A builder of legged robots needs one electric joint actuator, with its own drive electronics, to move hips, knees and shoulders. The leg must yield when the foot strikes. The controller must feel that load without a separate torque sensor, and it must know the joint's angle at switch-on, before anything moves. The joint turns endlessly. It need not hold without power, because the robot sits down first.

It works indoors in dry, dusty air up to 40 °C and is never relubricated. The robot gives 48 V from a battery through an XT30 plug, and CAN commands at 1 Mbit/s through two JST GH plugs, in and out.

The existing links fix both faces. The body link has eight M3 screws on a 100 mm circle, the first 22.5° from the top, round a 64 mm pilot bore. The moving link has six M5 screws and three 4 mm dowels on a 29.2 mm circle. Its face lies 1.8 mm ahead of the body link's.

| Target | Value |
|---|---|
| Torque | 20 N m continuous (6.8 kg at 0.3 m), 60 N m for seconds |
| Speed, power | 195 rpm unloaded; 380 W at 20 N m |
| Side load | 200 N, 300 mm ahead of the output face |
| Envelope, without plugs | 120 mm diameter, 70 mm long |
| Mass | 1.2 kg at most |
| Play at the output | 25 arc minutes at most |
| Case at continuous torque | 100 °C at most, on a metal link with 0.1 m² of surface |
| Volume | 6,000 a year |
| Factory cost | 250 dollars at most |

The maker is a mid-sized drive builder. It has machining, gear cutting, grinding, winding and electronics assembly, and it buys from foundries, forges, moulders, press shops, sheet-metal shops, heat treaters and platers.

## Design

## What the leg asks for

Three load cases size the unit: 20 N m for good, 60 N m for seconds, and 200 N at 300 mm, which tilts the output with 60 N m. At 380 W and 20 N m the output turns at 19 rad/s, or 181 rpm. A yielding leg needs a low ratio, because the rotor's inertia is felt times the ratio squared.

## Fitting motor and reducer into 70 mm

Direct drive yields best. At a peak shear of 35 kPa in the air gap, 60 N m needs 60 / (2π × 35,000 × 0.06²) = 76 mm of length, even with the gap at the envelope's edge. That is too long. A small motor behind a 50:1 reducer is compact, but the same rotor would feel (50/9)² = 31 times heavier than at 9:1. I take a wide motor and one planetary stage.

Placed end to end, the gear set (33 mm), motor (29 mm) and electronics (18 mm) make 80 mm. So the gears go inside the stator's bore.

An inner rotor would let the stator cool into the drum, but its gap would lie near a radius of 38 mm instead of 42.7, with (38/42.7)² = 79% of the torque. The rotor goes outside. The stator sits on a tube in the housing, through which its heat reaches the link.

## Nine to one on the link's dowel circle

The dowels lie at a radius of 14.6 mm. If the planets do too, each dowel hole and planet pin share one axis, and the M5 threads keep their room. Teeth of 13, 45 and 104 at module 0.5, with profile shifts, give 14.6 mm centres and 1 + 104/13 = 9.

At 60 N m each pin carries 60 / (3 × 0.0146) = 1.37 kN, which bends the 5 mm hardened pin to about 230 MPa. The sun takes 7.2 N m. At its 5.75 mm root that is 193 MPa of shear, so it is case-hardened 16MnCr5, like the planets. Allowing for uneven contact, I estimate 1,850 MPa on the flanks at the peak, of 2,400 allowed for short times, and 1,150 of 1,500 at 20 N m. The sun's teeth are thinned by up to 0.02 mm toward the driven end to offset its wind-up.

The ring reacts 53 N m. It is 42CrMo4 from tempered tube, so no later quench distorts it. It is pressed in with retaining compound, and its knurled front end cuts its own key.

## A carrier between two thin bearings

A 6809 and a 6808 stand 21.4 mm apart. The side load puts 3.1 kN on the front one and 2.9 kN on the rear one, against static ratings of 5.4 and 4.2 kN. A shim behind the snap ring takes up their end float. Aluminium outgrows steel when hot, so all four rings also have retaining compound.

The carrier is in two halves of 7075-T6, joined by three M3 screws between the planets. This joint is tight. The side load bends it with 2.9 kN × 16.6 mm = 48 N m, or 2 × 48 / (3 × 0.016) = 2.0 kN on the worst screw. At 3 kN of preload, which asks for 10.9 screws or better, friction of 0.15 passes at most 3 × 3 × 0.15 × 16 = 22 N m of the rear half's 30; the pins carry the rest. Sideways it holds only 1.35 kN of the rear bearing's 2.9, so the flange's rim and the pins must help; their stress is still to be worked out.

## An outer rotor with 0.4 mm of air

The motor has 36 slots and 42 poles. At 1,755 rpm the field alternates at 21 × 1,755 / 60 = 614 Hz, which calls for thin electrical steel: 51 sheets of 0.35 mm M270-35A.

I estimate 0.29 N m per rms ampere. Through 9:1 at 93%, 20 N m takes about 8.5 A, the iron's drag included, and 60 N m about 30 A with some saturation. At top speed the winding makes 0.29 / 3 × 184 × √6 = 44 V between lines, under the 48 V supply.

The magnets pull an off-centre rotor further off. Its frame therefore has six spokes 9 mm wide and, near the hub, 3.5 mm deep. The rotor runs in two 695 bearings, one in the output flange and one in the rear plate, with a wave washer for preload. Its hub turns inside the carrier with 0.2 mm of gap, which keeps the grease in.

## Knowing the angle at switch-on

A large encoder on the output would cost a ring magnet and a second board. Instead, two magnetic chips sit on the drive board. One reads the rotor; the other reads a 27-tooth wheel driven by a 24-tooth pinion. The pair of readings repeats only after nine rotor turns, which is one output turn. Neighbouring turns differ by 40° at the wheel, and 0.2 mm of tooth play is only 1.7°.

## Leads, board and heat

Three phase leads and a thermistor pair leave the winding in front and run in a flat sleeve through a ridge on the drum. A moulded plug carries them over the rotor and holds their sockets, so the board plugs in without soldering. The power socket and two CAN sockets open through the cover's flats.

The six MOSFETs lose about 5 W. Through 1.15 mm of 3 W/m K pad on 184 mm² that costs 10 K to the finned cover.

## What is cast, cut and bought

The cost aim at 6,000 a year settles the large pieces. Housing, rear plate, cover and rotor frame are die cast in A380, with machining kept to fits, running gaps, joint faces and holes. Milling the deep cup from solid would turn most of a billet into chips. Casting asks for draft, even walls and flutes under the stator's seat.

The carrier halves are turned from bar, because their strength matters more. Laminations are stamped, and plug and encoder gears are moulded. Bearings, needle cages, pins, magnets and connectors are bought.

## Closing it up and getting back in

1. The carrier bearing and ring gear go in from the front, then the greased planet carrier, output bearing, shim and snap ring.
2. The wound stator is bonded on from the rear.
3. A press lowers the rotor. A 5 mm rod through the front bearing engages the sun's hexagon, centres the rotor against the magnets' pull and turns the sun into mesh.
4. Plug, rear plate, encoder pinion, board and cover follow.

Four screws open the cover and four more free the board. The rotor can be drawn, because its nose only slides in its bearing. The gear set is bonded in and is not meant for repair.

## Check against the brief

- **Torque:** to be tested. The 60 N m case leans on the carrier joint and the flanks.
- **Speed and power:** to be tested. On paper the back voltage allows 195 rpm unloaded. At 20 N m it is 40 V, to which the winding's drop must be added.
- **Side load:** bearings hold with factors of 1.75 and 1.46; the carrier joint depends on screw preload and is to be tested, once rim and pins are calculated. The parts list must still call for 10.9 screws.
- **Envelope:** met, 106.7 mm over the ribs (of 120) and 59.8 mm long (of 70).
- **Mass:** met. I plan with 880 g, but the pieces add up to nearer 1.0 kg, of 1.2: castings 0.3, motor 0.4, gears, carrier and bearings 0.3.
- **Play:** to be tested with real tolerances. On nominal sizes, teeth give 0.05 / 14.6 rad = 12 arc minutes and needle clearance 5, so 17.
- **Case temperature:** to be tested. I estimate 79 W of loss and a 47 K rise, so 87 °C.
- **Dust and grease life:** to be tested. The bearings have only shields, and the cover leaves 0.2 mm at its rim and 0.3 mm round its sockets. If dust gets in, they need contact seals and a gasket.
- **Yielding and torque sensing:** the low ratio allows both; friction is to be measured.
- **Angle at switch-on:** met, within one output turn. No lead or stop limits the turning.
- **Interfaces:** met on both faces and all three plugs. CAN at 1 Mbit/s isn't shown: controller and transceiver aren't in the model yet.
- **Cost at 6,000 a year:** not costed; the parts list must be priced against 250 dollars. Castings, mouldings, stampings and the geared encoder serve it.

Accepted weak spots: no brake, and dependence on a metal link for cooling. Open: no lip seals, and a small air gap that needs a stiff, well-centred rotor, whose runout and tilt must be added up.

design.py (build123d, millimetres) builds the pieces and their assembly, and ends with product, the parts list, where each made piece names the folder of its shop programs. Its other words: bodies: what moves as one, the first standing still; joins: how the copies of a body hold; joints: a tree, each at 0 in the pose drawn; flexible: thin and springy; couples: gears, screws, belts and cables; cables: drawn only; order: each copy with the way it comes from, and how far; show: about six seconds of the product at work; stands: false if it is held, hung or bolted down; mounted: what a wall, door or bench holds; set: formed after fitting; planet: wheels on a carrier; part_of: the larger machine; in_place: wound, tied or threaded where it sits; yearly: how many are made in a year; spec: the ratings, loads, sizes and flows of such a product; drives: what moves each axis; tools: tool points with their payload. Part 1 of 2:

FILE: design.py
"""Pancake robot joint actuator: 42-pole outer-rotor motor, 9:1 planetary stage, two encoders and a drive board. 20 N m rated, 60 N m peak, 48 V.

The pieces are drawn as seen from the rear: z runs along the axis from the mounting face to the cover, y is up.
"""

from math import acos, atan2, cos, degrees, hypot, pi, radians, sin, tan

from build123d import *


# Housing
DRUM_D, DRUM_LENGTH, DRUM_DRAFT = 99, 38, 0.5
RIB_COUNT, RIB_CIRCLE, RIB_D, RIB_BLEND = 8, 100, 6, 2
RIB_ANGLES = [(k + 0.5) * 360 / RIB_COUNT for k in range(RIB_COUNT)]
RIDGE_WIDTH, RIDGE_R, RIDGE_EDGE = 16, 52.6, 1
PILOT_D, PILOT_HEIGHT, PILOT_FILLET, PILOT_EDGE = 64, 1.6, 0.8, 0.4
LEAD_IN = 0.3
RIB_THREAD, RIB_MOUTH = 7, 4  # M3, its depth
FRONT_WALL, DRUM_BORE, BORED_FROM, CORE_DRAFT, CORE_CORNER, CAST_FILLET = 2.8, 95, 5.5, 1.2, 1, 1.5
CHANNEL_WIDTH, CHANNEL_DEPTH, CHANNEL_ROOF, CHANNEL_DRAFT = 11, 8, 50.2, 1  # way for the motor's leads
STATOR_SEAT_D, STATOR_FLAT, STATOR_SHOULDER_D, STATOR_SEAT_END = 65.9, 32.45, 67.8, 27
FLUTES, FLUTE_WIDTH, FLUTE_DEPTH, FLUTE_FLOOR, FLUTE_Z, FLUTE_DRAFT = 12, 10, 4, 30.8, 10.5, 2  # core out the stator's seat
TUBE_END_D, TUBE_END, TUBE_LIP_D = 57, 32.7, 49.6
GROOVE_D, GROOVE_WIDTH = 59.8, 1.6  # for the snap ring

# Bearings: bore, outside, width, and the depth of the front face
OUTPUT_BEARING, OUTPUT_BEARING_Z = (45, 58, 7), 3
CARRIER_BEARING, CARRIER_BEARING_Z = (40, 52, 7), 24.4  # 6808
ROTOR_BEARING, FRONT_BEARING_Z, REAR_BEARING_Z = (5, 13, 4), 5.5, 36.5
WHEEL_BEARING, WHEEL_BEARING_Z = (4, 9, 4), 37.3  # 684
# The two large bearings have C3 clearance, and retaining compound on all four rings. Cold, the seats' press takes 0.012 of the clearance;
# at 90 C the seats let go, the compound holds, and the grown aluminium journals take 0.013. C3 has 0.015 at least.
SEAT_PRESS, BOND_PLAY, SMALL_SEAT_PRESS, SMALL_JOURNAL_PRESS, SLIP = 0.02, 0.02, 0.01, 0.005, 0.01
OUTPUT_JOURNAL, CARRIER_JOURNAL = OUTPUT_BEARING[0] - BOND_PLAY, CARRIER_BEARING[0] - BOND_PLAY
NOSE_JOURNAL, REAR_JOURNAL = ROTOR_BEARING[0] - SLIP, ROTOR_BEARING[0] + SMALL_JOURNAL_PRESS  # the nose slides, so that the rotor can be drawn
SHIM, SHIM_RANGE = (55, 57.9, 0.3), 0.2  # between snap ring and output bearing, picked to preload the pair by 0 to 0.02
SNAP_BORE, SNAP_THICK, SNAP_GAP, SNAP_ANGLE, SNAP_TONGUE, SNAP_TONGUE_D = 51.5, 1.5, 30, 307, 10, 54.5
SNAP_Z = OUTPUT_BEARING_Z - SHIM[2] - SNAP_THICK

# Planetary stage
MODULE, PRESSURE_ANGLE, BACKLASH = 0.5, 25, 0.025
SUN_TEETH, PLANET_TEETH, RING_TEETH = 13, 45, 104
SUN_SHIFT, PLANET_SHIFT, RING_SHIFT, SUN_TIP_D = 0.5, -0.3, -0.6, 7.85
RATIO = 1 + RING_TEETH / SUN_TEETH
PLANET_COUNT, PLANET_WIDTH, PLANET_Z, PLANET_BORE = 3, 12, 11.9, 8.02
PLANET_HOLES, PLANET_HOLE_D, PLANET_HOLE_R = 9, 3.6, 7.25
# The sun winds up by 0.01 across its face at 60 N m. Its teeth are thinned toward the driven end along a parabola, by half of LEAD_RELIEF on each flank.
# That spreads the load: the flanks bear about 1150 MPa at the rated torque and 1850 at the peak, of 1500 for good and 2400 for short times.
LEAD_RELIEF, RELIEF_STEPS = 0.02, 3
RELIEF_STATIONS = [(PLANET_Z + PLANET_WIDTH * k / RELIEF_STEPS, LEAD_RELIEF * (k / RELIEF_STEPS) ** 2) for k in range(1, RELIEF_STEPS + 1)]  # depth, thinning
RING_SEAT_D, RING_D, RING_TIP_D, RING_PILOT_D, RING_Z, RING_END, RING_MOUTH, RING_MOUTH_D = 56, 56.06, 50.5, 50.3, 11.3, CARRIER_BEARING_Z, 0.5, 53
KNURL_LENGTH, KNURL_DEPTH, CHIP_GROOVE, CHIP_GROOVE_D = 4, 0.15, 1.1, 55.6  # the straight knurl on the ring's front end keys it in the housing
PIN_D, PIN_LENGTH, PIN_Z, PIN_CHAMFER, PIN_PRESS = 5, 24, 5.5, 0.5, 0.02
PIN_DRILL, PIN_DRILLED, PIN_LEDGE = 4.8, 5.3, 5.9
WASHER_D, WASHER_THICK, NEEDLE_D, NEEDLE_LENGTH, NEEDLE_PLAY = 10, 0.5, 8, 10, 0.03
HUB_D, SEAL_GAP = 13, 0.2  # the rotor's hub runs in the carrier's bore as a gap seal, which keeps the grease from the motor

# Output flange and rear carrier
FLANGE_FACE, OUTPUT_ANGLE = -1.8, 18.5
HOLE_R, OUTPUT_THREAD, OUTPUT_MOUTH, DOWEL_D = 14.6, 8, 5.4, 4  # M5 and H7 dowel holes, their depth
RECESS_D, RECESS_FLOOR, RECESS_CHAMFER, RECESS_FILLET, RECESS_BORE = 17, 2, 0.5, 0.4, 12
POCKET_IN, POCKET_OUT, POCKET_HALF_ANGLE, POCKET_CORNER, POCKET_FILLET, POCKET_DEPTH = 10.6, 18.7, 14.5, 1.6, 0.8, 3.5
FLANGE_SHOULDER_D, FLANGE_BACK, FLANGE_RIM, PILOT_PLAY = 48, 11.3, 13.3, 0.02  # the rim centres the rear carrier's posts
CARRIER_D, CARRIER_FACE, CARRIER_END, CARRIER_BORE = 42.2, 24.5, CARRIER_BEARING_Z + CARRIER_BEARING[2], HUB_D + 2 * SEAL_GAP
POST_IN, PLANET_ROOM_R, POST_SCREW_R, POST_SCREW_BORE, POST_SCREW_SEAT, POST_THREAD, POST_MOUTH = 13.2, 12.3, 16, 6, 26.3, 6, 3.4
PLANET_ANGLES = [k * 360 / PLANET_COUNT for k in range(PLANET_COUNT)]
POST_ANGLES = [a + 60 for a in PLANET_ANGLES]
THREAD_ANGLES = [30 + 60 * k for k in range(6)]

# Sun shaft
SUN_NOSE, SOCKET_AF, SOCKET_DEPTH, SOCKET_MOUTH = 5.4, 2.5, 2.5, 3.7
SOCKET_DRILLED, KEY_PLAY = 3.5, 0.02
ABUTMENT_D, ABUTMENT_LENGTH, SPLINE_D, SPLINE_Z, SPLINE_PRESS = 6.6, 0.8, 7.3, 24.8, 0.04
TAIL_D, TAIL_FLAT, TAIL_Z, TAIL_END = 4, 1.5, 41, 44.3

# Motor
SLOTS, POLES, STATOR_D, STATOR_BORE, STATOR_Z = 36, 42, 85, 66, 8.5
LAMINATIONS, LAMINATION, BOND_COAT = 51, 0.35, 0.005
STACK = LAMINATIONS * (LAMINATION + BOND_COAT)
SLOT_FLOOR_R, TOOTH_WIDTH, SHOE_X, SLOT_OPENING, SLOT_CORNER = 34.5, 2.2, 41.5, 1.8, 0.3
INSULATION, INSULATION_BORE, INSULATION_D = 0.15, 68.2, 84.8
COIL_IN, COIL_OUT, COIL_SIDES, COIL_HEAD = 34.8, 41.3, (1.6, 2.1), 1.8  # a coil's sides thicken from the slot's floor to the shoe
COIL_END = STATOR_Z - INSULATION - COIL_HEAD
AIR_GAP, MAGNET_THICK, MAGNET_LENGTH, MAGNET_WIDTH, GLUE_LINE = 0.4, 2, 18, 5, 0.05
THERMISTOR, THERMISTOR_R, THERMISTOR_ANGLE = (3, 1.8, 1.2), 36.5, 120
YOKE_BORE = STATOR_D + 2 * (AIR_GAP + MAGNET_THICK)
YOKE_D, YOKE_Z, YOKE_END = 92.8, 8.2, 29.5
SPLINE_MOUTH, WEB_Z, WEB_THICK, DISH_IN, DISH_OUT, DISH_Z = 6.4, 33.5, 2.2, 29.3, 32.5, 29.4
ROOT_Z, ROOT_R = 32.2, 23  # the web is deeper round the hub, so that the magnets' pull can't tilt the rotor onto the stator
RIM_BORE, RIM_Z, RIM_END, RIM_PRESS = 86.4, STATOR_Z + MAGNET_LENGTH, 32.3, 0.09
FINGER, FINGER_R, FINGER_LENGTH = (1.3, 1.4), 44, 2  # the comb that spaces the magnets
SPOKES, SPOKE_WIDTH, WINDOW_IN, WINDOW_OUT, WINDOW_CORNER = 6, 9, 13, 41, 3
HUB_END = WEB_Z + WEB_THICK

# Rear plate
PLATE_THICK, PLATE_EDGE, RIB_CLEARANCE = 2, 0.5, 3.2
PLATE_BACK = DRUM_LENGTH + PLATE_THICK
PLATE_WEB, SPIGOT_D, SPIGOT_BORE, SPIGOT_Z = 1.5, DRUM_BORE - PILOT_PLAY, 91.5, 35.5  # an end shield's fit, H7/js6: the screws draw a tight one home
BOSS_WALL, BOSS_END, BOSS_DRAFT, BLEND, WAVE_GAP, BOSS_LIP_D, WHEEL_LIP_D = 2, 42.3, 2, 0.6, 1, 10, 7.5
POST_D, SMALL_THREAD, SMALL_MOUTH = 5.2, 5.5, 2.9
WAVE_WASHER = (10.4, 12.8, 0.25, 1.6)  # bore, outside, thickness, free height
NOTCH, NOTCH_Y, WINDOW_DRAFT = (16, 6), 48.3, 20  # ways for the leads and the motor's plug
PLATE_RIB, PLATE_RIB_HEIGHT, COVER_PILOT_WIDTH, COVER_PILOT_GAP, COVER_PLAY = 1.6, 1.4, 56, 40, 0.25

# Rear cover
COVER_D, COVER_FLATS, COVER_END, COVER_DRAFT, COVER_EDGE = 86.6, 81.4, 58, 1.5, 0.8
COVER_WALL, COVER_SCREW_R, COVER_SEAT, COVER_FLOOR, COVER_CUP_D, CUP_DRAFT = 1.5, 37.6, 50, 1.6, 5.7, 3
COVER_RIM = PLATE_BACK + 0.2  # the screws clamp the cups on their posts, and the rim stays clear
PORT_PLAY, PORT_DRAFT, SILL_THICK = 0.3, 2, 2.2  # a close window for each socket
SINK, FIN_COUNT, FIN_PITCH, FIN_THICK, FIN_DRAFT = (40, 14), 6, 5.5, 2, 4  # finned heat sink over the MOSFETs
COVER_SCREW_ANGLES = [45, 135, 225, 315]
COVER_SCREWS = [(COVER_SCREW_R * cos(radians(a)), COVER_SCREW_R * sin(radians(a))) for a in COVER_SCREW_ANGLES]

# Encoder gears
PINION_TEETH, WHEEL_TEETH, ENCODER_PRESSURE_ANGLE, ENCODER_BACKLASH, ENCODER_Z, ENCODER_END = 24, 27, 20, 0.1, 43.3, 46.8
WHEEL_Y = -MODULE * (PINION_TEETH + WHEEL_TEETH) / 2
PLATE_POCKETS = [(0, ROTOR_BEARING[1] + SLIP, REAR_BEARING_Z, REAR_BEARING_Z + ROTOR_BEARING[2] + WAVE_GAP, BOSS_LIP_D),
                 (WHEEL_Y, WHEEL_BEARING[1] - SMALL_SEAT_PRESS, WHEEL_BEARING_Z, WHEEL_BEARING_Z + WHEEL_BEARING[2], WHEEL_LIP_D)]  # y, seat, front, floor, lip
SENSOR_MAGNET, MAGNET_PLAY, PLASTIC_PRESS, PINION_HUB_D, WHEEL_SHOULDER_D, VENT_D = (6, 2), 0.12, 0.08, 7, 5.4, 1.6
STAKE_D, STAKE_THICK = 5.2, 0.6

# Drive board and what stands on it
BOARD_D, BOARD_FLATS, BOARD_Z, BOARD_THICK, BOARD_NOTCH_R = 80.4, 75.6, 49, 1.6, 4.8
BOARD_TOP = BOARD_Z + BOARD_THICK
BOARD_SCREWS, BOARD_HOLE_D = [(x, y) for x in (-26, 26) for y in (-16.5, 16.5)], 2.7
FET, FET_Y, PHASE_PITCH, FET_PITCH = (5.1, 6, 1), 23, 13, 6.2
FET_XS = [k * PHASE_PITCH + side * FET_PITCH / 2 for k in (-1, 0, 1) for side in (-1, 1)]
PAD, PAD_CORNER, PAD_SQUEEZE = (39, 7, 1.5), 1, 0.35
SINK_Z = BOARD_TOP + FET[2] + PAD[2] - PAD_SQUEEZE
XT30, JST_GH = (9.9, 9, 5.2), (5.75, 4.05, 4.25)  # width, depth, height of these standard sockets
POWER_SOCKET_X, CAN_SOCKET_X, CAN_SOCKET_YS = -38.5, COVER_FLATS / 2, (-6, 6)  # their mouths; the CAN sockets stand on tabs, latch to the rear
TAB_WIDTH, TAB_END, SHROUD, ENCODER_CHIP = 7.2, CAN_SOCKET_X + 0.9, 0.6, (4.4, 5, 1.2)
POWER_PIN_PITCH, LEG_SETBACK, LEG_D, LEG_HOLE_D, LEG_PROUD, LEG_PLAY = 5, 13.1, 1.6, 1.9, 0.8, 0.2
POWER_LEGS = [-POWER_PIN_PITCH / 2, POWER_PIN_PITCH / 2]
CAPACITOR, CAPACITOR_XS, CAPACITOR_Y, CAPACITOR_PITCH, CAPACITOR_LEG, CAPACITOR_SETBACK = (8, 20), (25.6, 33.9), -10.6, 3.5, 0.6, 2  # y of the legs
PORTS = [(-1, 0, XT30[0] + 0.5, BOARD_Z - XT30[2], BOARD_Z), *[(1, y, TAB_WIDTH, BOARD_Z, BOARD_TOP + JST_GH[2]) for y in CAN_SOCKET_YS]]  # side, y, width, foot, top of what passes

# The motor's leads and their plug, which stands in the rear plate and takes the board's pins
LEAD_D, SENSOR_LEAD_D, LEAD_BEND, LANE_Y, SLEEVE, SLEEVE_Z = 1.8, 0.8, 5.6, 49.4, (10, 2.6, 20.4), 10.5
PHASE_CONTACT, SENSOR_CONTACT = (3.5, 4.4, 2.8), (2, 2.8, 1.4)  # pin, socket and leg of these standard bullet contacts
PHASE_WAYS, SENSOR_WAYS = [(-1.9, -6), (0, 0), (1.9, 6)], [(-3.4, -11), (3.4, 11)]  # x of each lead in the sleeve, and of its contact
PLUG, PLUG_Y, PLUG_TOP, PLUG_WALL, PLUG_NECK, PLUG_NECK_Y, PLUG_DRAFT, PLUG_PLAY = (28, 7), 36, 46.5, 1, 11.4, 46.3, 0.5, 0.15
CONTACT_DEPTH, CONTACT_COLLAR, LEAD_Z = 5, 1.8, 36.6
TRAY_Z = LEAD_Z - LEAD_D / 2
PLUG_SCREWS, EAR_D, EAR_Z, EAR_PILOT, PLUG_SCREW_HOLE = [(-17, 35), (17, 35)], 5, 33.2, 1.75, 2.4
PLUG_SCREW = (2.2, 6.5, 4.2, 1.8)  # thread, length, head across and high

# ISO metric screws: pitch, tap drill, clearance hole, head diameter, key
METRIC = {2.5: (0.45, 2.05, 2.9, 4.5, 2), 3: (0.5, 2.5, 3.4, 5.5, 2.5), 5: (0.8, 4.2, 5.5, 8.5, 4)}
DRILL_POINT = 140
UP = (Align.CENTER, Align.CENTER, Align.MIN)


def lean(length, angle):
    return length * tan(radians(angle))


def polar(r, angle):
    return r * cos(radians(angle)), r * sin(radians(angle))


def level(z):
    return Plane.XY.offset(z)


def half_section(*corners):
    """The section of a round piece from its corners (r, z); a third number is the corner's radius."""
    with BuildSketch(Plane.XZ, mode=Mode.PRIVATE) as section:
        with BuildLine():
            Polyline(*[corner[:2] for corner in corners], close=True)
        make_face()
        for r, z, radius in (corner for corner in corners if len(corner) == 3):
            fillet(section.vertices().sort_by_distance((r, z, 0))[0], radius)
    return section.sketch


def drilled_depth(size, thread):
    return thread + 2 * METRIC[size][0]


def tapped_hole(size, thread, mouth):
    """A blind, countersunk metric thread that runs from z = 0 toward +z."""
    core, depth = METRIC[size][1] / 2, drilled_depth(size, thread)
    with BuildPart(mode=Mode.PRIVATE) as hole:
        revolve(half_section((0, 0), (mouth / 2, 0), (size / 2, (mouth - size) / 2), (size / 2, thread), (core, thread), (core, depth), (0, depth + lean(core, 90 - DRILL_POINT / 2))), Axis.Z)
    return hole.part


def tip_diameter(teeth, shift=0):
    return MODULE * (teeth + 2 + 2 * shift)


def flank_angle(teeth, shift, thinning, pressure_angle, r):
    """Degrees from the middle of an involute tooth to its flank at the radius r."""
    alpha, pitch_r = radians(pressure_angle), MODULE * teeth / 2
    roll = acos(min(1, pitch_r * cos(alpha) / r))
    thickness = MODULE * (pi / 2 + 2 * shift * tan(alpha)) - thinning
    return degrees(thickness / (2 * pitch_r) + tan(alpha) - alpha - tan(roll) + roll)


def gear_outline(teeth, shift, thinning, root_d=None, tip_d=None, pressure_angle=PRESSURE_ANGLE):
    """Involute teeth, the first on +x."""
    tip, root = (tip_d or tip_diameter(teeth, shift)) / 2, (root_d or tip_diameter(teeth, shift) - 4.5 * MODULE) / 2
    start = max(root, MODULE * teeth / 2 * cos(radians(pressure_angle)))
    flank = [(r, flank_angle(teeth, shift, thinning, pressure_angle, r)) for r in (start, 0.6 * start + 0.4 * tip, tip)]
    foot, step = flank[0][1], 360 / teeth
    with BuildLine(mode=Mode.PRIVATE) as tooth:
        for side in (-1, 1):
            ThreePointArc(*[polar(r, side * a) for r, a in flank])
            if start > root:
                Line(polar(root, side * foot), polar(start, side * foot))
        ThreePointArc(*[polar(tip, k * flank[-1][1]) for k in (-1, 0, 1)])
        ThreePointArc(*[polar(root, a) for a in (foot, step / 2, step - foot)])
    return Face(Wire([edge.rotate(Axis.Z, k * step) for k in range(teeth) for edge in tooth.wire().edges()]))


def ring_outline():
    """The opening of the ring gear: its tooth spaces are the teeth of this outline."""
    return gear_outline(RING_TEETH, RING_SHIFT, -BACKLASH, RING_TIP_D, tip_diameter(RING_TEETH, RING_SHIFT) + MODULE / 2)


def spline_outline():
    """The sun's teeth, topped, drive the rotor's hub; they are tight on tips and flanks."""
    return gear_outline(SUN_TEETH, SUN_SHIFT, BACKLASH + SPLINE_PRESS, tip_d=SPLINE_D - SPLINE_PRESS)


def encoder_teeth(teeth):
    return gear_outline(teeth, 0, ENCODER_BACKLASH, pressure_angle=ENCODER_PRESSURE_ANGLE).moved(Pos(0, 0, ENCODER_Z))


def drum_outline(grow=0):
    """The drum with its eight ribs and the ridge for the leads."""
    with BuildSketch(mode=Mode.PRIVATE) as outline:
        Circle(RIDGE_R + grow)
        Rectangle(RIDGE_WIDTH + 2 * grow, DRUM_D, align=(Align.CENTER, Align.MIN), mode=Mode.INTERSECT)
        Circle(DRUM_D / 2 + grow)
        with PolarLocations(RIB_CIRCLE / 2, RIB_COUNT, RIB_ANGLES[0]):
            Circle(RIB_D / 2 + grow)
        at_radius = lambda r: [v for v in outline.vertices() if abs(hypot(v.X, v.Y) - r - grow) < 0.01 and abs(v.Y) > 1]
        fillet(at_radius(RIDGE_R), RIDGE_EDGE + grow)
        fillet(at_radius(DRUM_D / 2), RIB_BLEND - grow)
    return outline.sketch


def drafted(outline, start, end, angle):
    """A prism from the depth start to end whose sides lean in by the angle."""
    with BuildPart(mode=Mode.PRIVATE) as prism:
        with BuildSketch(level(start)):
            add(outline)
        extrude(amount=end - start)
        sides = [face for face in prism.faces() if face.bounding_box().size.Z > 0.01]
        draft(sides, Plane((0, 0, start), z_dir=(0, 0, end - start)), angle)
    return prism.part


def drum_skin(start=0, end=DRUM_LENGTH):
    return drafted(drum_outline(lean(start, DRUM_DRAFT)), start, end, -DRUM_DRAFT)


def lead_channel(end=DRUM_LENGTH):
    with BuildSketch(mode=Mode.PRIVATE) as outline:
        with Locations((0, CHANNEL_ROOF)):
            RectangleRounded(CHANNEL_WIDTH, CHANNEL_DEPTH, CORE_CORNER, align=(Align.CENTER, Align.MAX))
    return drafted(outline.sketch, FRONT_WALL, end, -CHANNEL_DRAFT)


def flutes():
    with BuildSketch(mode=Mode.PRIVATE) as outline:
        with Locations((FLUTE_FLOOR, 0)):
            RectangleRounded(FLUTE_DEPTH, FLUTE_WIDTH, CORE_CORNER, align=(Align.MIN, Align.CENTER))
    return PolarLocations(0, FLUTES, 180 / FLUTES) * drafted(outline.sketch, FLUTE_Z, TUBE_END, -FLUTE_DRAFT)


def tube_bore():
    """The seats in the housing's inner tube, (r, z) from the front: snap ring, output bearing, ring gear, carrier bearing."""
    out, ring, rear, c = (OUTPUT_BEARING[1] - SEAT_PRESS) / 2, RING_SEAT_D / 2, (CARRIER_BEARING[1] - SEAT_PRESS) / 2, LEAD_IN
    out_end, rear_end = OUTPUT_BEARING_Z + OUTPUT_BEARING[2] + SHIM_RANGE, CARRIER_BEARING_Z + CARRIER_BEARING[2]
    return [(out + c, -PILOT_HEIGHT), (out, c - PILOT_HEIGHT), (out, out_end), (ring + c, out_end), (ring, out_end + c), (ring, RING_END),
            (rear + c, RING_END), (rear, RING_END + c), (rear, rear_end), (TUBE_LIP_D / 2, rear_end), (TUBE_LIP_D / 2, TUBE_END)]


def tube_outside(stock=0):
    """The inner tube, (r, z) from its end down to the front wall; the casting has stock on the stator's seat."""
    seat, foot = STATOR_SEAT_D / 2 + stock, STATOR_SHOULDER_D / 2
    seat_foot = seat + (lean(STATOR_SEAT_END - STATOR_Z, 1) if stock else 0)
    lead_in = [(seat, STATOR_SEAT_END)] if stock else [(seat - LEAD_IN, STATOR_SEAT_END), (seat, STATOR_SEAT_END - LEAD_IN)]
    return [(TUBE_END_D / 2, TUBE_END), (TUBE_END_D / 2 + lean(TUBE_END - STATOR_SEAT_END, 3), STATOR_SEAT_END, 0.5), *lead_in,
            (seat_foot, STATOR_Z + stock), (foot, STATOR_Z + stock), (foot + lean(STATOR_Z - FRONT_WALL, 3), FRONT_WALL, CAST_FILLET)]


def cast_bore(z):
    """Radius of the drum's bore as cast."""
    return DRUM_BORE / 2 - 0.3 - lean(DRUM_LENGTH - z, CORE_DRAFT)


def drum_inside():
    """The drum's bore, (r, z) from the front wall to the mouth. It is bored where the rotor runs."""
    bore = DRUM_BORE / 2
    return [(cast_bore(FRONT_WALL), FRONT_WALL, CAST_FILLET), (cast_bore(BORED_FROM), BORED_FROM), (bore, BORED_FROM + 1), (bore, DRUM_LENGTH - LEAD_IN), (bore + LEAD_IN, DRUM_LENGTH)]


def make_housing():
    """Die-cast cup; its machined faces are masked for painting."""
    pilot = PILOT_D / 2
    with BuildPart() as housing:
        add(drum_skin())
        revolve(half_section((0, -PILOT_HEIGHT), (pilot - PILOT_EDGE, -PILOT_HEIGHT), (pilot, PILOT_EDGE - PILOT_HEIGHT), (pilot, 0, PILOT_FILLET), (pilot + 2, 0), (pilot + 2, 1), (0, 1)), Axis.Z)
        revolve(half_section((0, DRUM_LENGTH), (0, TUBE_END), *tube_outside(), *drum_inside()), Axis.Z, mode=Mode.SUBTRACT)  # room for the motor
        add([lead_channel(), *flutes()], mode=Mode.SUBTRACT)
        with Locations((0, STATOR_FLAT, STATOR_Z)):  # flat that clocks the stator
            Box(STATOR_SEAT_D / 3, STATOR_SEAT_D / 2 - STATOR_FLAT + LEAD_IN, STATOR_SEAT_END, align=(Align.CENTER, Align.MIN, Align.MIN), mode=Mode.SUBTRACT)
        revolve(half_section((0, -PILOT_HEIGHT), *tube_bore(), (0, TUBE_END)), Axis.Z, mode=Mode.SUBTRACT)
        with Locations((0, 0, SNAP_Z)):
            Cylinder(GROOVE_D / 2, GROOVE_WIDTH, align=UP, mode=Mode.SUBTRACT)
        with Locations(level(0), Plane((0, 0, DRUM_LENGTH), (1, 0, 0), (0, 0, -1))), PolarLocations(RIB_CIRCLE / 2, RIB_COUNT, RIB_ANGLES[0]):
            add(tapped_hole(3, RIB_THREAD, RIB_MOUTH), mode=Mode.SUBTRACT)
    return housing.part


def pocket_outline():
    """One of the flange's three pockets, on +x."""
    with BuildSketch(mode=Mode.PRIVATE) as mouth:
        Circle(POCKET_OUT)
        Polygon((0, 0), polar(2 * POCKET_OUT, -POCKET_HALF_ANGLE), polar(2 * POCKET_OUT, POCKET_HALF_ANGLE), align=None, mode=Mode.INTERSECT)
        Circle(POCKET_IN, mode=Mode.SUBTRACT)
        fillet(mouth.vertices(), POCKET_CORNER)
    return mouth.sketch


def pocket_cutter():
    with BuildPart(mode=Mode.PRIVATE) as pocket:
        with BuildSketch(level(FLANGE_FACE)):
            add(pocket_outline())
        extrude(amount=POCKET_DEPTH)
        fillet(pocket.edges().group_by(Axis.Z)[-1], POCKET_FILLET)
    return pocket.part


def flange_rear_bore():
    """The flange's bore, (r, z) from the rim that centres the rear carrier to the floor of the rotor bearing's seat"""
    pilot, bearing, c = (CARRIER_D + PILOT_PLAY) / 2, (ROTOR_BEARING[1] - SMALL_SEAT_PRESS) / 2, LEAD_IN
    return [(pilot + c, FLANGE_RIM), (pilot, FLANGE_RIM - c), (pilot, FLANGE_BACK), (bearing + c, FLANGE_BACK), (bearing, FLANGE_BACK - c), (bearing, FRONT_BEARING_Z)]


def flange_front_bore():
    """The flange's bore, (r, z) from the rotor bearing to the recess in its face."""
    recess, bore, c = RECESS_D / 2, RECESS_BORE / 2, LEAD_IN
    return [(bore, FRONT_BEARING_Z), (bore, RECESS_FLOOR + c), (bore + c, RECESS_FLOOR), (recess, RECESS_FLOOR, RECESS_FILLET), (recess, FLANGE_FACE + RECESS_CHAMFER),
            (recess + RECESS_CHAMFER, FLANGE_FACE)]


def make_output_flange():
    """Output flange and front half of the planet carrier. The three reamed bores take the link's dowels in front and the planet pins behind."""
    seat, shoulder, seat_end, c = OUTPUT_JOURNAL / 2, FLANGE_SHOULDER_D / 2, OUTPUT_BEARING_Z + OUTPUT_BEARING[2], LEAD_IN
    with BuildPart() as flange:
        revolve(half_section((seat - c, FLANGE_FACE), (seat, FLANGE_FACE + c), (seat, seat_end), (shoulder, seat_end), (shoulder, FLANGE_RIM), *flange_rear_bore(), *flange_front_bore()), Axis.Z)
        with Locations((0, 0, FLANGE_BACK)), PolarLocations(HOLE_R, PLANET_COUNT):  # the planets pass through the rim
            Cylinder(PLANET_ROOM_R, FLANGE_RIM - FLANGE_BACK, align=UP, mode=Mode.SUBTRACT)
        with PolarLocations(0, PLANET_COUNT, POST_ANGLES[0]):
            add(pocket_cutter(), mode=Mode.SUBTRACT)
        with Locations((0, 0, FLANGE_FACE)), PolarLocations(HOLE_R, len(THREAD_ANGLES), THREAD_ANGLES[0]):
            add(tapped_hole(5, OUTPUT_THREAD, OUTPUT_MOUTH), mode=Mode.SUBTRACT)
        with PolarLocations(HOLE_R, PLANET_COUNT):
            add(pin_bore(), mode=Mode.SUBTRACT)
        with Locations(Plane((0, 0, FLANGE_BACK), (1, 0, 0), (0, 0, -1))), PolarLocations(POST_SCREW_R, PLANET_COUNT, POST_ANGLES[0]):
            add(tapped_hole(3, POST_THREAD, POST_MOUTH), mode=Mode.SUBTRACT)
    return flange.part


def pin_bore():
    """The planet pin's chamfer seats on the ledge that the reamer leaves"""
    dowel, drill, pin, mouth = DOWEL_D / 2, PIN_DRILL / 2, (PIN_D - PIN_PRESS) / 2, OUTPUT_MOUTH / 2
    with BuildPart(mode=Mode.PRIVATE) as bore:
        revolve(half_section((0, FLANGE_FACE), (mouth, FLANGE_FACE), (dowel, FLANGE_FACE + mouth - dowel), (dowel, PIN_DRILLED - lean(drill - dowel, 90 - DRILL_POINT / 2)),
                             (drill, PIN_DRILLED), (drill, PIN_LEDGE), (pin, PIN_LEDGE), (pin, FLANGE_BACK - LEAD_IN), (pin + LEAD_IN, FLANGE_BACK), (0, FLANGE_BACK)), Axis.Z)
    return bore.part


def make_rear_carrier():
    """Rear half of the planet carrier; its three posts stand between the planets, centred by the flange's rim and clocked by the pins"""
    seat, rim, bore, c = CARRIER_JOURNAL / 2, CARRIER_D / 2, CARRIER_BORE / 2, LEAD_IN
    with BuildPart() as carrier:
        revolve(half_section((bore, FLANGE_BACK), (rim - c, FLANGE_BACK), (rim, FLANGE_BACK + c), (rim, CARRIER_BEARING_Z), (seat, CARRIER_BEARING_Z), (seat, CARRIER_END - c),
                             (seat - c, CARRIER_END), (bore + c, CARRIER_END), (bore, CARRIER_END - c)), Axis.Z)
        with BuildSketch(level(FLANGE_BACK)):
            Circle(POST_IN)
            with PolarLocations(HOLE_R, PLANET_COUNT):
                Circle(PLANET_ROOM_R)
        extrude(amount=CARRIER_FACE - FLANGE_BACK, mode=Mode.SUBTRACT)
        with Locations(Plane((0, 0, CARRIER_FACE), (1, 0, 0), (0, 0, -1))), PolarLocations(HOLE_R, PLANET_COUNT):
            CounterSinkHole((PIN_D + BOND_PLAY) / 2, PIN_D / 2 + c, counter_sink_angle=90)
        with Locations((0, 0, CARRIER_END)), PolarLocations(POST_SCREW_R, PLANET_COUNT, POST_ANGLES[0]):
            CounterBoreHole(METRIC[3][2] / 2, POST_SCREW_BORE / 2, CARRIER_END - POST_SCREW_SEAT)
    return carrier.part


def sun_profile(stock=0):
    """The sun shaft's blank, (r, z) from the nose to the tail; stock stays on the journals for grinding."""
    nose, journal, abutment, tip, spline, tail = NOSE_JOURNAL / 2 + stock, REAR_JOURNAL / 2 + stock, ABUTMENT_D / 2, SUN_TIP_D / 2, SPLINE_D / 2, TAIL_D / 2
    start, c = FRONT_BEARING_Z + ROTOR_BEARING[2], LEAD_IN
    return [(nose - c, SUN_NOSE), (nose, SUN_NOSE + c), (nose, start), (abutment, start), (tip, start + ABUTMENT_LENGTH), (tip, SPLINE_Z), (spline, SPLINE_Z),
            (spline, REAR_BEARING_Z - ABUTMENT_LENGTH), (abutment, REAR_BEARING_Z), (journal, REAR_BEARING_Z), (journal, TAIL_Z - c), (journal - c, TAIL_Z),
            (tail, TAIL_Z), (tail, TAIL_END - c), (tail - c, TAIL_END)]


def sun_teeth():
    """The sun's teeth with their lead relief, which has run out where the spline begins"""
    with BuildPart(mode=Mode.PRIVATE) as teeth:
        for z, relief in [(0, 0), (PLANET_Z, 0), *RELIEF_STATIONS, (CARRIER_FACE, 0), (TAIL_END + 1, 0)]:
            with BuildSketch(level(z)):
                add(gear_outline(SUN_TEETH, SUN_SHIFT, BACKLASH + relief, tip_d=SUN_TIP_D + 0.1))
        loft(ruled=True)
    return teeth.part


def make_sun_shaft():
    """Sun pinion, cut on the rotor's shaft. The nose's hexagon takes the rod that guides and turns the rotor as it goes in."""
    pilot, mouth = SOCKET_AF / 2, SOCKET_MOUTH / 2
    with BuildPart() as sun:
        revolve(half_section((0, SUN_NOSE), *sun_profile(), (0, TAIL_END)), Axis.Z)
        add(sun_teeth(), mode=Mode.INTERSECT)
        revolve(half_section((0, SUN_NOSE), (mouth, SUN_NOSE), (pilot, SUN_NOSE + mouth - pilot), (pilot, SUN_NOSE + SOCKET_DRILLED),
                             (0, SUN_NOSE + SOCKET_DRILLED + lean(pilot, 90 - DRILL_POINT / 2))), Axis.Z, mode=Mode.SUBTRACT)
        with BuildSketch(level(SUN_NOSE)):
            RegularPolygon(pilot + KEY_PLAY / 2, 6, major_radius=False)
        extrude(amount=SOCKET_DEPTH, mode=Mode.SUBTRACT)
        with Locations((TAIL_FLAT, 0, TAIL_Z)):  # flat for the encoder pinion
            Box(TAIL_D, TAIL_D, TAIL_END, align=(Align.MIN, Align.CENTER, Align.MIN), mode=Mode.SUBTRACT)
    return sun.part


def make_planet():
    """Planet; its ground bore is the needles' outer race, and its tooth ends are chamfered to slide into mesh"""
    bore, tip, c = PLANET_BORE / 2, tip_diameter(PLANET_TEETH, PLANET_SHIFT) / 2, LEAD_IN
    with BuildPart() as planet:
        revolve(half_section((bore + c, 0), (tip - c, 0), (tip, c), (tip, PLANET_WIDTH - c), (tip - c, PLANET_WIDTH), (bore + c, PLANET_WIDTH), (bore, PLANET_WIDTH - c), (bore, c)), Axis.Z)
        extrude(gear_outline(PLANET_TEETH, PLANET_SHIFT, BACKLASH, tip_d=2 * tip + 0.1), PLANET_WIDTH, (0, 0, 1), mode=Mode.INTERSECT)
        with PolarLocations(PLANET_HOLE_R, PLANET_HOLES):
            Hole(PLANET_HOLE_D / 2)
    return planet.part


def make_ring_gear():
    """Fixed ring gear. It goes in at any angle: its ground land centres it, then the knurl cuts its own grooves, and the chips stay in the groove"""
    outside, groove, bore, mouth, c = RING_D / 2, CHIP_GROOVE_D / 2, RING_PILOT_D / 2, RING_MOUTH_D / 2, LEAD_IN
    knurl_end = RING_Z + KNURL_LENGTH
    with BuildPart() as ring:
        revolve(half_section((mouth, RING_Z), (outside, RING_Z), (outside, knurl_end), (groove, knurl_end), (groove, knurl_end + CHIP_GROOVE), (outside, knurl_end + CHIP_GROOVE),
                             (outside, RING_END - c), (outside - c, RING_END), (bore, RING_END), (bore, RING_Z + RING_MOUTH)), Axis.Z)
        extrude(ring_outline(), RING_END, (0, 0, 1), mode=Mode.SUBTRACT)
    return ring.part


def slot_corners(out):
    """One slot of the stator, between the teeth on +x and one pitch on, open to the radius out."""
    pitch, w, gap = 360 / SLOTS, TOOTH_WIDTH / 2, SLOT_OPENING / 2
    lip = (SHOE_X * sin(radians(pitch / 2)) - gap) / cos(radians(pitch / 2))
    turned = lambda x, y, a: (x * cos(radians(a)) - y * sin(radians(a)), x * sin(radians(a)) + y * cos(radians(a)))
    near = [(SLOT_FLOOR_R, w), (SHOE_X, w), (SHOE_X, lip), turned(out, -gap, pitch / 2)]
    return near + [turned(x, -y, pitch) for x, y in reversed(near)]


def slot_outline(lining=0):
    with BuildSketch(mode=Mode.PRIVATE) as slot:
        Polygon(*slot_corners(STATOR_D / 2 + 0.5), align=None)
        fillet([v for v in slot.vertices() if hypot(v.X, v.Y) < STATOR_D / 2], SLOT_CORNER)
        if lining:
            offset(amount=-lining)
    return slot.sketch


def slotted_ring(bore, outside, lining=0):
    with BuildSketch(mode=Mode.PRIVATE) as ring:
        Circle(outside / 2)
        Circle(bore / 2, mode=Mode.SUBTRACT)
        with PolarLocations(0, SLOTS):
            add(slot_outline(lining), mode=Mode.SUBTRACT)
    return ring.sketch


def make_lamination():
    """Stator lamination, with the flat that clocks it"""
    with BuildPart() as lamination:
        with BuildSketch():
            add(slotted_ring(STATOR_BORE, STATOR_D))
            with Locations((0, STATOR_FLAT + GLUE_LINE)):
                Rectangle(STATOR_BORE / 4, 1, align=(Align.CENTER, Align.MIN))
        extrude(amount=LAMINATION)
    return lamination.part


def make_stator_insulation():
    """Epoxy coat in the stack's slots and over its ends; the bore and the faces toward the magnets are masked"""
    with BuildPart() as coat:
        with BuildSketch(level(-INSULATION)):
            add(slotted_ring(INSULATION_BORE, INSULATION_D, INSULATION))
        extrude(amount=STACK + 2 * INSULATION)
        with BuildSketch():
            add(slotted_ring(STATOR_BORE, STATOR_D))
        extrude(amount=STACK, mode=Mode.SUBTRACT)
    return coat.part


def make_coil():
    """Eight turns of three 0.56 mm wires round the coated tooth on +x"""
    width, length = TOOTH_WIDTH + 2 * INSULATION, STACK + 2 * INSULATION
    with BuildPart() as coil:
        for x, side in zip((COIL_IN, COIL_OUT), COIL_SIDES):
            with BuildSketch(Plane.YZ.offset(x)), Locations((0, STACK / 2)):
                RectangleRounded(width + 2 * side, length + 2 * COIL_HEAD, COIL_SIDES[0])
        loft(ruled=True)
        with Locations((COIL_IN, 0, STACK / 2)):
            Box(COIL_OUT, width, length, mode=Mode.SUBTRACT)
    return coil.part


def make_rotor_magnet():
    """Arc segment on +x"""
    inner, outer = STATOR_D / 2 + AIR_GAP, YOKE_BORE / 2 - GLUE_LINE
    with BuildPart() as magnet:
        with BuildSketch():
            Circle(outer)
            Circle(inner, mode=Mode.SUBTRACT)
            Rectangle(outer + 1, MAGNET_WIDTH, align=(Align.MIN, Align.CENTER), mode=Mode.INTERSECT)
        extrude(amount=MAGNET_LENGTH)
    return magnet.part


def make_rotor_yoke():
    """Steel back iron of the magnets"""
    bore, c = YOKE_BORE / 2, LEAD_IN
    with BuildPart() as yoke:
        revolve(half_section((bore + c, YOKE_Z), (YOKE_D / 2 - c, YOKE_Z), (YOKE_D / 2, YOKE_Z + c), (YOKE_D / 2, YOKE_END), (bore + c, YOKE_END), (bore, YOKE_END - c), (bore, YOKE_Z + c)), Axis.Z)
    return yoke.part


def frame_section(stock=0):
    """The rotor frame, (r, z) from the hub's front over the rim to the hub's rear; the casting has stock on hub and spigot."""
    hub, rim, spigot, outside, back, c = HUB_D / 2, RIM_BORE / 2, (YOKE_BORE + RIM_PRESS) / 2, YOKE_D / 2, DISH_Z + WEB_THICK, LEAD_IN
    cast_hub = lambda z: (hub + 0.3 + lean(z - SPLINE_Z, 2), z)
    nose = [cast_hub(SPLINE_Z - stock), (*cast_hub(ROOT_Z), CAST_FILLET)] if stock else [(hub - c, SPLINE_Z), (hub, SPLINE_Z + c), (hub, ROOT_Z)]
    seat = [(spigot + 0.7 * stock, RIM_Z), (spigot + stock, YOKE_END - stock)] if stock else [(spigot - c, RIM_Z), (spigot, RIM_Z + c), (spigot, YOKE_END)]
    return [*nose, (ROOT_R, ROOT_Z), (ROOT_R + WEB_Z - ROOT_Z, WEB_Z, CAST_FILLET), (DISH_IN, WEB_Z, 0.8), (DISH_OUT, DISH_Z), (rim - lean(DISH_Z - RIM_Z, 5), DISH_Z, 0.8), (rim, RIM_Z),
            *seat, (outside + lean(stock, 2), YOKE_END - stock), (outside - lean(RIM_END - YOKE_END, 2), RIM_END), (outside - 1.8, RIM_END), (outside - 2.5, back),
            (DISH_OUT + WEB_THICK / 2, back, 0.8), (DISH_IN + WEB_THICK / 2, HUB_END)]


def frame_fingers():
    """One finger between each two magnets, whose ends seat on the rim."""
    with BuildSketch(mode=Mode.PRIVATE) as outline:
        Rectangle(*FINGER)
    return PolarLocations(FINGER_R, POLES, 180 / POLES) * drafted(outline.sketch, RIM_Z, RIM_Z - FINGER_LENGTH, 3)


def frame_window():
    """The window between the spoke on +x and the next."""
    with BuildSketch(mode=Mode.PRIVATE) as window:
        Circle(WINDOW_OUT)
        Circle(WINDOW_IN, mode=Mode.SUBTRACT)
        with Locations(polar(SPOKE_WIDTH / 2 / sin(pi / SPOKES), 180 / SPOKES)):
            Polygon((0, 0), (YOKE_D, 0), polar(YOKE_D, 360 / SPOKES), align=None, mode=Mode.INTERSECT)
        fillet(window.vertices(), WINDOW_CORNER)
    return drafted(window.sketch, HUB_END + 1, DISH_Z - 1, -3)


def make_rotor_frame():
    """Die-cast spider that joins the yoke to the sun and spaces the magnets"""
    with BuildPart() as frame:
        revolve(half_section((0, SPLINE_Z), *frame_section(), (0, HUB_END)), Axis.Z)
        with PolarLocations(0, SPOKES):
            add(frame_window(), mode=Mode.SUBTRACT)
        add(frame_fingers())
        extrude(spline_outline(), HUB_END, (0, 0, 1), mode=Mode.SUBTRACT)
        with Locations((0, 0, SPLINE_Z)):
            Cone(SPLINE_MOUTH / 2, 0, SPLINE_MOUTH / 2, align=UP, mode=Mode.SUBTRACT)
    return frame.part


def cover_drum(inset, start, edge):
    """The cover's drafted drum with its two flats, inset from the outside."""
    end = COVER_END - inset
    half = lambda across, z: across / 2 - inset - lean(z - PLATE_BACK, COVER_DRAFT)
    flat = [(half(COVER_FLATS, start), start), (half(COVER_FLATS, end - edge / 2), end - edge / 2), (half(COVER_FLATS, end) - edge, end + edge / 2)]
    with BuildPart(mode=Mode.PRIVATE) as drum:
        revolve(half_section((0, start), (half(COVER_D, start), start), (half(COVER_D, end), end, edge), (0, end)), Axis.Z)
        extrude(half_section(*flat, *[(-x, z) for x, z in reversed(flat)]), COVER_D, both=True, mode=Mode.INTERSECT)
    return drum.part


def boss(d, foot, top, angle=BOSS_DRAFT, edge=0, blend=0):
    """A cast boss of diameter d at its top, with radii at its edge and at its foot."""
    r, sunk = d / 2 + lean(abs(top - foot), angle), foot + (0.2 if foot > top else -0.2)
    base = [(0, sunk), (r + 2 * blend, sunk), (r + 2 * blend, foot), (r, foot, blend)] if blend else [(0, foot), (r, foot)]
    with BuildPart(mode=Mode.PRIVATE) as part:
        revolve(half_section(*base, (d / 2, top, edge) if edge else (d / 2, top), (0, top)), Axis.Z)
    return part.part


def plug_outline(grow=0):
    with BuildSketch(mode=Mode.PRIVATE) as outline:
        with Locations((0, PLUG_Y)):
            SlotOverall(*(size + 2 * grow for size in PLUG))
    return outline.sketch


def plug_window():
    """Flared toward the motor, so that it finds the plug."""
    return drafted(plug_outline(2 * PLUG_PLAY), PLATE_BACK, PLATE_BACK - PLATE_WEB - 0.5, -WINDOW_DRAFT)


def port_width(width, top, z):
    """A window's width at the depth z; it narrows toward its top."""
    return width + 2 * PORT_PLAY + 2 * lean(top + PORT_PLAY - z, PORT_DRAFT)


def port_sill(side, y, width, foot, top):
    """Closes one of the cover's windows below its socket."""
    size = SILL_THICK, port_width(width, top, PLATE_BACK) - 2 * PORT_PLAY
    with BuildSketch(mode=Mode.PRIVATE) as outline:
        with Locations((side * (COVER_FLATS - SILL_THICK) / 2, y)):
            RectangleRounded(*size, 0.8)
    with BuildPart(mode=Mode.PRIVATE) as sill:
        add(drafted(outline.sketch, PLATE_BACK, foot - PORT_PLAY, PORT_DRAFT))
        with Locations((side * (COVER_FLATS - SILL_THICK) / 2, y, PLATE_BACK)):
            Box(size[0] + 3 * BLEND, size[1] + 3 * BLEND, 0.2, align=(Align.CENTER, Align.CENTER, Align.MAX))
        fillet(sill.faces().filter_by(Plane.XY).sort_by(Axis.Z)[1].inner_wires()[0].edges(), BLEND)
    return sill.part

def plate_casting(stock=0):
    """The rear plate before its holes; the casting has stock on the joint face, the spigot and the posts."""
    web, spigot, c = PLATE_BACK - PLATE_WEB, SPIGOT_D / 2, LEAD_IN
    seat = [(spigot + 0.7 * stock, SPIGOT_Z), (spigot + stock, DRUM_LENGTH - stock)] if stock else [(spigot - c, SPIGOT_Z), (spigot, SPIGOT_Z + c), (spigot, DRUM_LENGTH)]
    with BuildPart(mode=Mode.PRIVATE) as plate:
        with BuildSketch(level(DRUM_LENGTH - stock)):
            add(drum_outline(lean(DRUM_LENGTH, DRUM_DRAFT)))
        extrude(amount=PLATE_THICK + stock)
        fillet(plate.edges().group_by(Axis.Z)[-1], PLATE_EDGE)
        # Spigot, web, bosses, pilots, sills and ribs
        revolve(half_section((0, SPIGOT_Z), *seat, (0, DRUM_LENGTH - stock)), Axis.Z)
        revolve(half_section((0, SPIGOT_Z), (SPIGOT_BORE / 2, SPIGOT_Z), (SPIGOT_BORE / 2 - lean(web - SPIGOT_Z, 5), web, 0.8), (0, web)), Axis.Z, mode=Mode.SUBTRACT)
        with BuildSketch(mode=Mode.PRIVATE) as notch:
            with Locations((0, NOTCH_Y)):
                Rectangle(*NOTCH, align=(Align.CENTER, Align.MAX))
        add(drafted(notch.sketch, web, SPIGOT_Z - 1, -5), mode=Mode.SUBTRACT)
        for y, bearing, front in ((0, ROTOR_BEARING, REAR_BEARING_Z), (WHEEL_Y, WHEEL_BEARING, WHEEL_BEARING_Z)):
            with Locations((0, y)):
                add(boss(bearing[1] + 2 * BOSS_WALL, web, front, blend=BLEND))
                add(boss(bearing[1] + 2 * BOSS_WALL, PLATE_BACK, BOSS_END, blend=BLEND))
        with BuildSketch(level(web)):
            for x, y in BOARD_SCREWS[:2]:
                Rectangle(SPIGOT_BORE + 1, PLATE_RIB, rotation=degrees(atan2(y, x)))
        extrude(amount=-PLATE_RIB_HEIGHT)
        with BuildSketch(level(PLATE_BACK)):
            Circle(COVER_D / 2 - COVER_WALL - COVER_PLAY)
            Circle(COVER_D / 2 - COVER_WALL - COVER_PLAY - PLATE_RIB, mode=Mode.SUBTRACT)
            Rectangle(COVER_PILOT_WIDTH, COVER_D, mode=Mode.INTERSECT)
            Rectangle(COVER_PILOT_GAP, COVER_D, align=(Align.CENTER, Align.MIN), mode=Mode.SUBTRACT)
        extrude(amount=PLATE_RIB_HEIGHT)
        add([port_sill(*port) for port in PORTS])
        with Locations(*BOARD_SCREWS):
            add(boss(POST_D, PLATE_BACK, BOARD_Z + stock, blend=BLEND))
        with PolarLocations(COVER_SCREW_R, len(COVER_SCREW_ANGLES), COVER_SCREW_ANGLES[0]):
            add(boss(POST_D, PLATE_BACK, COVER_SEAT + stock, blend=BLEND))
        add(plug_window(), mode=Mode.SUBTRACT)
    return plate.part


def bearing_pocket(d, front, end, lip_d):
    with BuildPart(mode=Mode.PRIVATE) as pocket:
        revolve(half_section((0, front - 1), (d / 2 + LEAD_IN + 1, front - 1), (d / 2, front + LEAD_IN), (d / 2, end), (lip_d / 2, end), (lip_d / 2, BOSS_END), (0, BOSS_END)), Axis.Z)
    return pocket.part


def make_rear_plate():
    """Die-cast end shield: closes the motor and carries the rear bearing, the encoder wheel, the board and the cover."""
    with BuildPart() as plate:
        add(plate_casting())
        with Locations((0, 0, PLATE_BACK)), PolarLocations(RIB_CIRCLE / 2, RIB_COUNT, RIB_ANGLES[0]):
            Hole(RIB_CLEARANCE / 2)
        # Holes for the plug's screws, bearing seats and threads
        with Locations(*[(x, y, PLATE_BACK) for x, y in PLUG_SCREWS]):
            Hole(PLUG_SCREW_HOLE / 2)
        for y, *pocket in PLATE_POCKETS:
            with Locations((0, y)):
                add(bearing_pocket(*pocket), mode=Mode.SUBTRACT)
        for top, places in ((BOARD_Z, BOARD_SCREWS), (COVER_SEAT, COVER_SCREWS)):
            with Locations(*[Plane((x, y, top), (1, 0, 0), (0, 0, -1)) for x, y in places]):
                add(tapped_hole(2.5, SMALL_THREAD, SMALL_MOUTH), mode=Mode.SUBTRACT)
    return plate.part


def lead_heading(lane_x, contact_x):
    """Degrees from +x to a lead, where it leaves its contact for the sleeve."""
    return degrees(atan2(LANE_Y - PLUG_Y, lane_x - contact_x))


def under_saddle(radius, front):
    """What lies inside the leads' bend from the sleeve to the plug, up to that radius."""
    y, z = LANE_Y - LEAD_BEND, LEAD_Z - LEAD_BEND
    with BuildPart(mode=Mode.PRIVATE) as room:
        with BuildSketch(Plane.YZ) as side:
            with Locations((y + radius, z + radius)):
                Rectangle(LANE_Y, z + radius - front, align=(Align.MAX, Align.MAX))
            fillet(side.vertices().sort_by_distance((y + radius, z + radius, 0))[0], radius)
        extrude(amount=DRUM_D / 2, both=True)
    return room.part


def make_motor_plug():
    """Holds the five sockets on the motor's leads. Its tray and saddle carry the leads over the rotor, with their nose in the housing's channel"""
    saddle, floor, nose, web = LEAD_BEND - LEAD_D / 2, TRAY_Z - PLUG_WALL, LEAD_Z - LEAD_BEND, PLATE_BACK - PLATE_WEB
    half = [(PLUG_SCREWS[1][0], PLUG_SCREWS[1][1] - PLUG_WALL), (PLUG_SCREWS[1][0], PLUG_SCREWS[1][1] + PLUG_WALL), (PLUG_NECK / 2, PLUG_NECK_Y), (PLUG_NECK / 2, LANE_Y)]
    with BuildPart() as plug:
        with BuildSketch(level(nose)):
            Polygon(*half, *[(-x, y) for x, y in reversed(half)], align=None)
        extrude(amount=TRAY_Z - nose)
        add(under_saddle(saddle, nose - 1), mode=Mode.INTERSECT)
        add(under_saddle(saddle - PLUG_WALL, nose - 1), mode=Mode.SUBTRACT)
        add(drafted(plug_outline(), PLUG_TOP, floor, -PLUG_DRAFT))
        with Locations(*PLUG_SCREWS):
            add([boss(EAR_D, floor, web, 1), boss(EAR_D, floor, EAR_Z, 1)])
            Hole(EAR_PILOT / 2)
        for ways, contact in ((PHASE_WAYS, PHASE_CONTACT), (SENSOR_WAYS, SENSOR_CONTACT)):
            for lane_x, x in ways:
                with BuildSketch(mode=Mode.PRIVATE) as pocket:
                    with Locations(Location((x, PLUG_Y), lead_heading(lane_x, x))):
                        Circle(contact[1] / 2 + PLUG_PLAY)
                        Rectangle(PLUG[1], LEAD_D + 2 * PLUG_PLAY, align=(Align.MIN, Align.CENTER))
                add(drafted(pocket.sketch, TRAY_Z, PLUG_TOP + 1, -PLUG_DRAFT), mode=Mode.SUBTRACT)
    return plug.part


def cover_hollow(stock=0):
    """The room under the cover, with the windows for the sockets; they differ from side to side, so it goes on one way only"""
    with BuildPart(mode=Mode.PRIVATE) as room:
        add(cover_drum(COVER_WALL, COVER_RIM - stock, 1))
        for side, y, width, foot, top in PORTS:
            with BuildSketch(Plane.YZ), Locations((y, COVER_RIM - stock)):
                Trapezoid(port_width(width, top, COVER_RIM - stock), top + PORT_PLAY - COVER_RIM + stock, 90 - PORT_DRAFT, align=(Align.CENTER, Align.MIN))
            extrude(amount=side * COVER_D / 2)
        with Locations(*COVER_SCREWS):
            add(boss(COVER_CUP_D + 2 * COVER_WALL, COVER_END, COVER_SEAT, CUP_DRAFT), mode=Mode.SUBTRACT)
        with BuildSketch(mode=Mode.PRIVATE) as sink:
            with Locations((0, FET_Y)):
                RectangleRounded(*SINK, 2.5)
        add(drafted(sink.sketch, SINK_Z, COVER_END, -FIN_DRAFT), mode=Mode.SUBTRACT)
        ceiling = room.faces().sort_by(Axis.Z)[-1]
        fillet(ceiling.inner_wires().sort_by(SortBy.LENGTH)[-1].edges(), BLEND)
    return room.part


def cover_body(stock=0):
    """The cover's outside, with sunk screw seats and the heat sink's fins."""
    with BuildPart(mode=Mode.PRIVATE) as body:
        add(cover_drum(0, COVER_RIM - stock, COVER_EDGE))
        with Locations(*COVER_SCREWS):
            add(boss(COVER_CUP_D, COVER_END, COVER_SEAT + COVER_FLOOR, CUP_DRAFT, edge=BLEND), mode=Mode.SUBTRACT)
        with BuildSketch(mode=Mode.PRIVATE) as gap:
            RectangleRounded(FIN_PITCH - FIN_THICK, SINK[1] - 2 * COVER_WALL, 1)
        groove = drafted(gap.sketch, SINK_Z + COVER_WALL, COVER_END, -FIN_DRAFT)
        with Locations((0, FET_Y)), GridLocations(FIN_PITCH, 0, FIN_COUNT + 1, 1):
            add(groove.fillet(BLEND, groove.edges().group_by(Axis.Z)[0]), mode=Mode.SUBTRACT)
    return body.part


def make_rear_cover():
    """Die-cast cover and heat sink of the drive board."""
    with BuildPart() as cover:
        add(cover_body())
        add(cover_hollow(), mode=Mode.SUBTRACT)
        with Locations(*COVER_SCREWS):
            Cylinder(METRIC[2.5][2] / 2, COVER_SEAT + COVER_FLOOR, align=UP, mode=Mode.SUBTRACT)
    return cover.part


def magnet_pocket():
    with BuildPart(mode=Mode.PRIVATE) as pocket:
        r, floor = (SENSOR_MAGNET[0] + MAGNET_PLAY) / 2, ENCODER_END - SENSOR_MAGNET[1]
        revolve(half_section((0, floor), (r, floor), (r, ENCODER_END - LEAD_IN), (r + LEAD_IN, ENCODER_END), (0, ENCODER_END)), Axis.Z)
    return pocket.part


def make_encoder_pinion():
    """Nylon pinion on the sun's knurled tail; it holds the rotor encoder's magnet"""
    bore = (TAIL_D - PLASTIC_PRESS) / 2
    with BuildPart() as pinion:
        extrude(encoder_teeth(PINION_TEETH), ENCODER_END - ENCODER_Z, (0, 0, 1))
        add(boss(PINION_HUB_D, ENCODER_Z, TAIL_Z))
        with BuildSketch(level(TAIL_Z)):
            Circle(bore)
            with Locations((TAIL_FLAT, 0)):
                Rectangle(TAIL_D, TAIL_D, align=(Align.MIN, Align.CENTER), mode=Mode.SUBTRACT)
        extrude(amount=ENCODER_END - TAIL_Z, mode=Mode.SUBTRACT)
        with Locations((0, 0, TAIL_Z)):
            Cone(bore + LEAD_IN, 0, bore + LEAD_IN, align=UP, mode=Mode.SUBTRACT)
        add(magnet_pocket(), mode=Mode.SUBTRACT)
    return pinion.part


def make_encoder_wheel(staked=True):
    """Nylon wheel whose stub is heat staked over its bearing; its magnet tells the rotor's nine turns apart"""
    stub, shoulder, seat_end = (WHEEL_BEARING[0] + PLASTIC_PRESS) / 2, WHEEL_SHOULDER_D / 2, WHEEL_BEARING_Z + WHEEL_BEARING[2]
    start = WHEEL_BEARING_Z - STAKE_THICK * (1 if staked else 1.9)
    end = [(STAKE_D / 2, start, LEAD_IN), (STAKE_D / 2, WHEEL_BEARING_Z), (stub, WHEEL_BEARING_Z)] if staked else [(stub - LEAD_IN, start), (stub, start + LEAD_IN)]
    with BuildPart() as wheel:
        extrude(encoder_teeth(WHEEL_TEETH), ENCODER_END - ENCODER_Z, (0, 0, 1))
        revolve(half_section((0, start), *end, (stub, seat_end), (shoulder, seat_end), (shoulder, ENCODER_Z), (0, ENCODER_Z)), Axis.Z)
        add(magnet_pocket(), mode=Mode.SUBTRACT)
        add(boss(VENT_D, start, ENCODER_END, 1), mode=Mode.SUBTRACT)
    return wheel.part


def board_outline():
    with BuildSketch(mode=Mode.PRIVATE) as outline:
        Circle(BOARD_D / 2)
        Rectangle(BOARD_FLATS, BOARD_D + 2, mode=Mode.INTERSECT)
        with PolarLocations(COVER_SCREW_R + 3, len(COVER_SCREW_ANGLES), COVER_SCREW_ANGLES[0]):
            SlotCenterToCenter(6, 2 * BOARD_NOTCH_R, mode=Mode.SUBTRACT)
        with Locations(*[(0, y) for y in CAN_SOCKET_YS]):
            Rectangle(TAB_END, TAB_WIDTH, align=(Align.MIN, Align.CENTER))
        fillet([v for v in outline.vertices() if v.X > BOARD_FLATS / 2 - 0.1 and abs(v.Y) < CAN_SOCKET_YS[1] + TAB_WIDTH / 2 + 0.1], 0.8)
    return outline.sketch


def make_drive_board():
    """The bare six-layer board"""
    with BuildPart() as board:
        extrude(board_outline(), BOARD_THICK, (0, 0, 1))
        with Locations(*BOARD_SCREWS):
            Hole(BOARD_HOLE_D / 2)
        with Locations(*[(POWER_SOCKET_X + LEG_SETBACK, leg) for leg in POWER_LEGS]):
            Hole(LEG_HOLE_D / 2)
        for ways, contact in ((PHASE_WAYS, PHASE_CONTACT), (SENSOR_WAYS, SENSOR_CONTACT)):
            with Locations(*[(x, PLUG_Y) for _, x in ways]):
                Hole((contact[2] + LEG_PLAY) / 2)
        with Locations(*[(x, CAPACITOR_Y) for x in CAPACITOR_XS]), GridLocations(CAPACITOR_PITCH, 0, 2, 1):
            Hole((CAPACITOR_LEG + LEG_PLAY) / 2)
    return board.part


def make_thermal_pad():
    """Gap pad over the MOSFETs"""
    with BuildPart() as pad:
        with BuildSketch():
            RectangleRounded(*PAD[:2], PAD_CORNER)
        extrude(amount=PAD[2])
    return pad.part


# Bought parts


def make_cap_screw(size, length):
    """ISO 4762"""
    head, key = METRIC[size][3:]
    with BuildPart() as screw:
        revolve(half_section((0, -length), (0.38 * size, -length), (size / 2, 0.12 * size - length), (size / 2, 0), (head / 2, 0), (head / 2, 0.9 * size), (head / 2 - 0.09 * size, size), (0, size)), Axis.Z)
        with BuildSketch(level(size)):
            RegularPolygon(key / 2, 6, major_radius=False)
        extrude(amount=-0.55 * size, mode=Mode.SUBTRACT)
    return screw.part
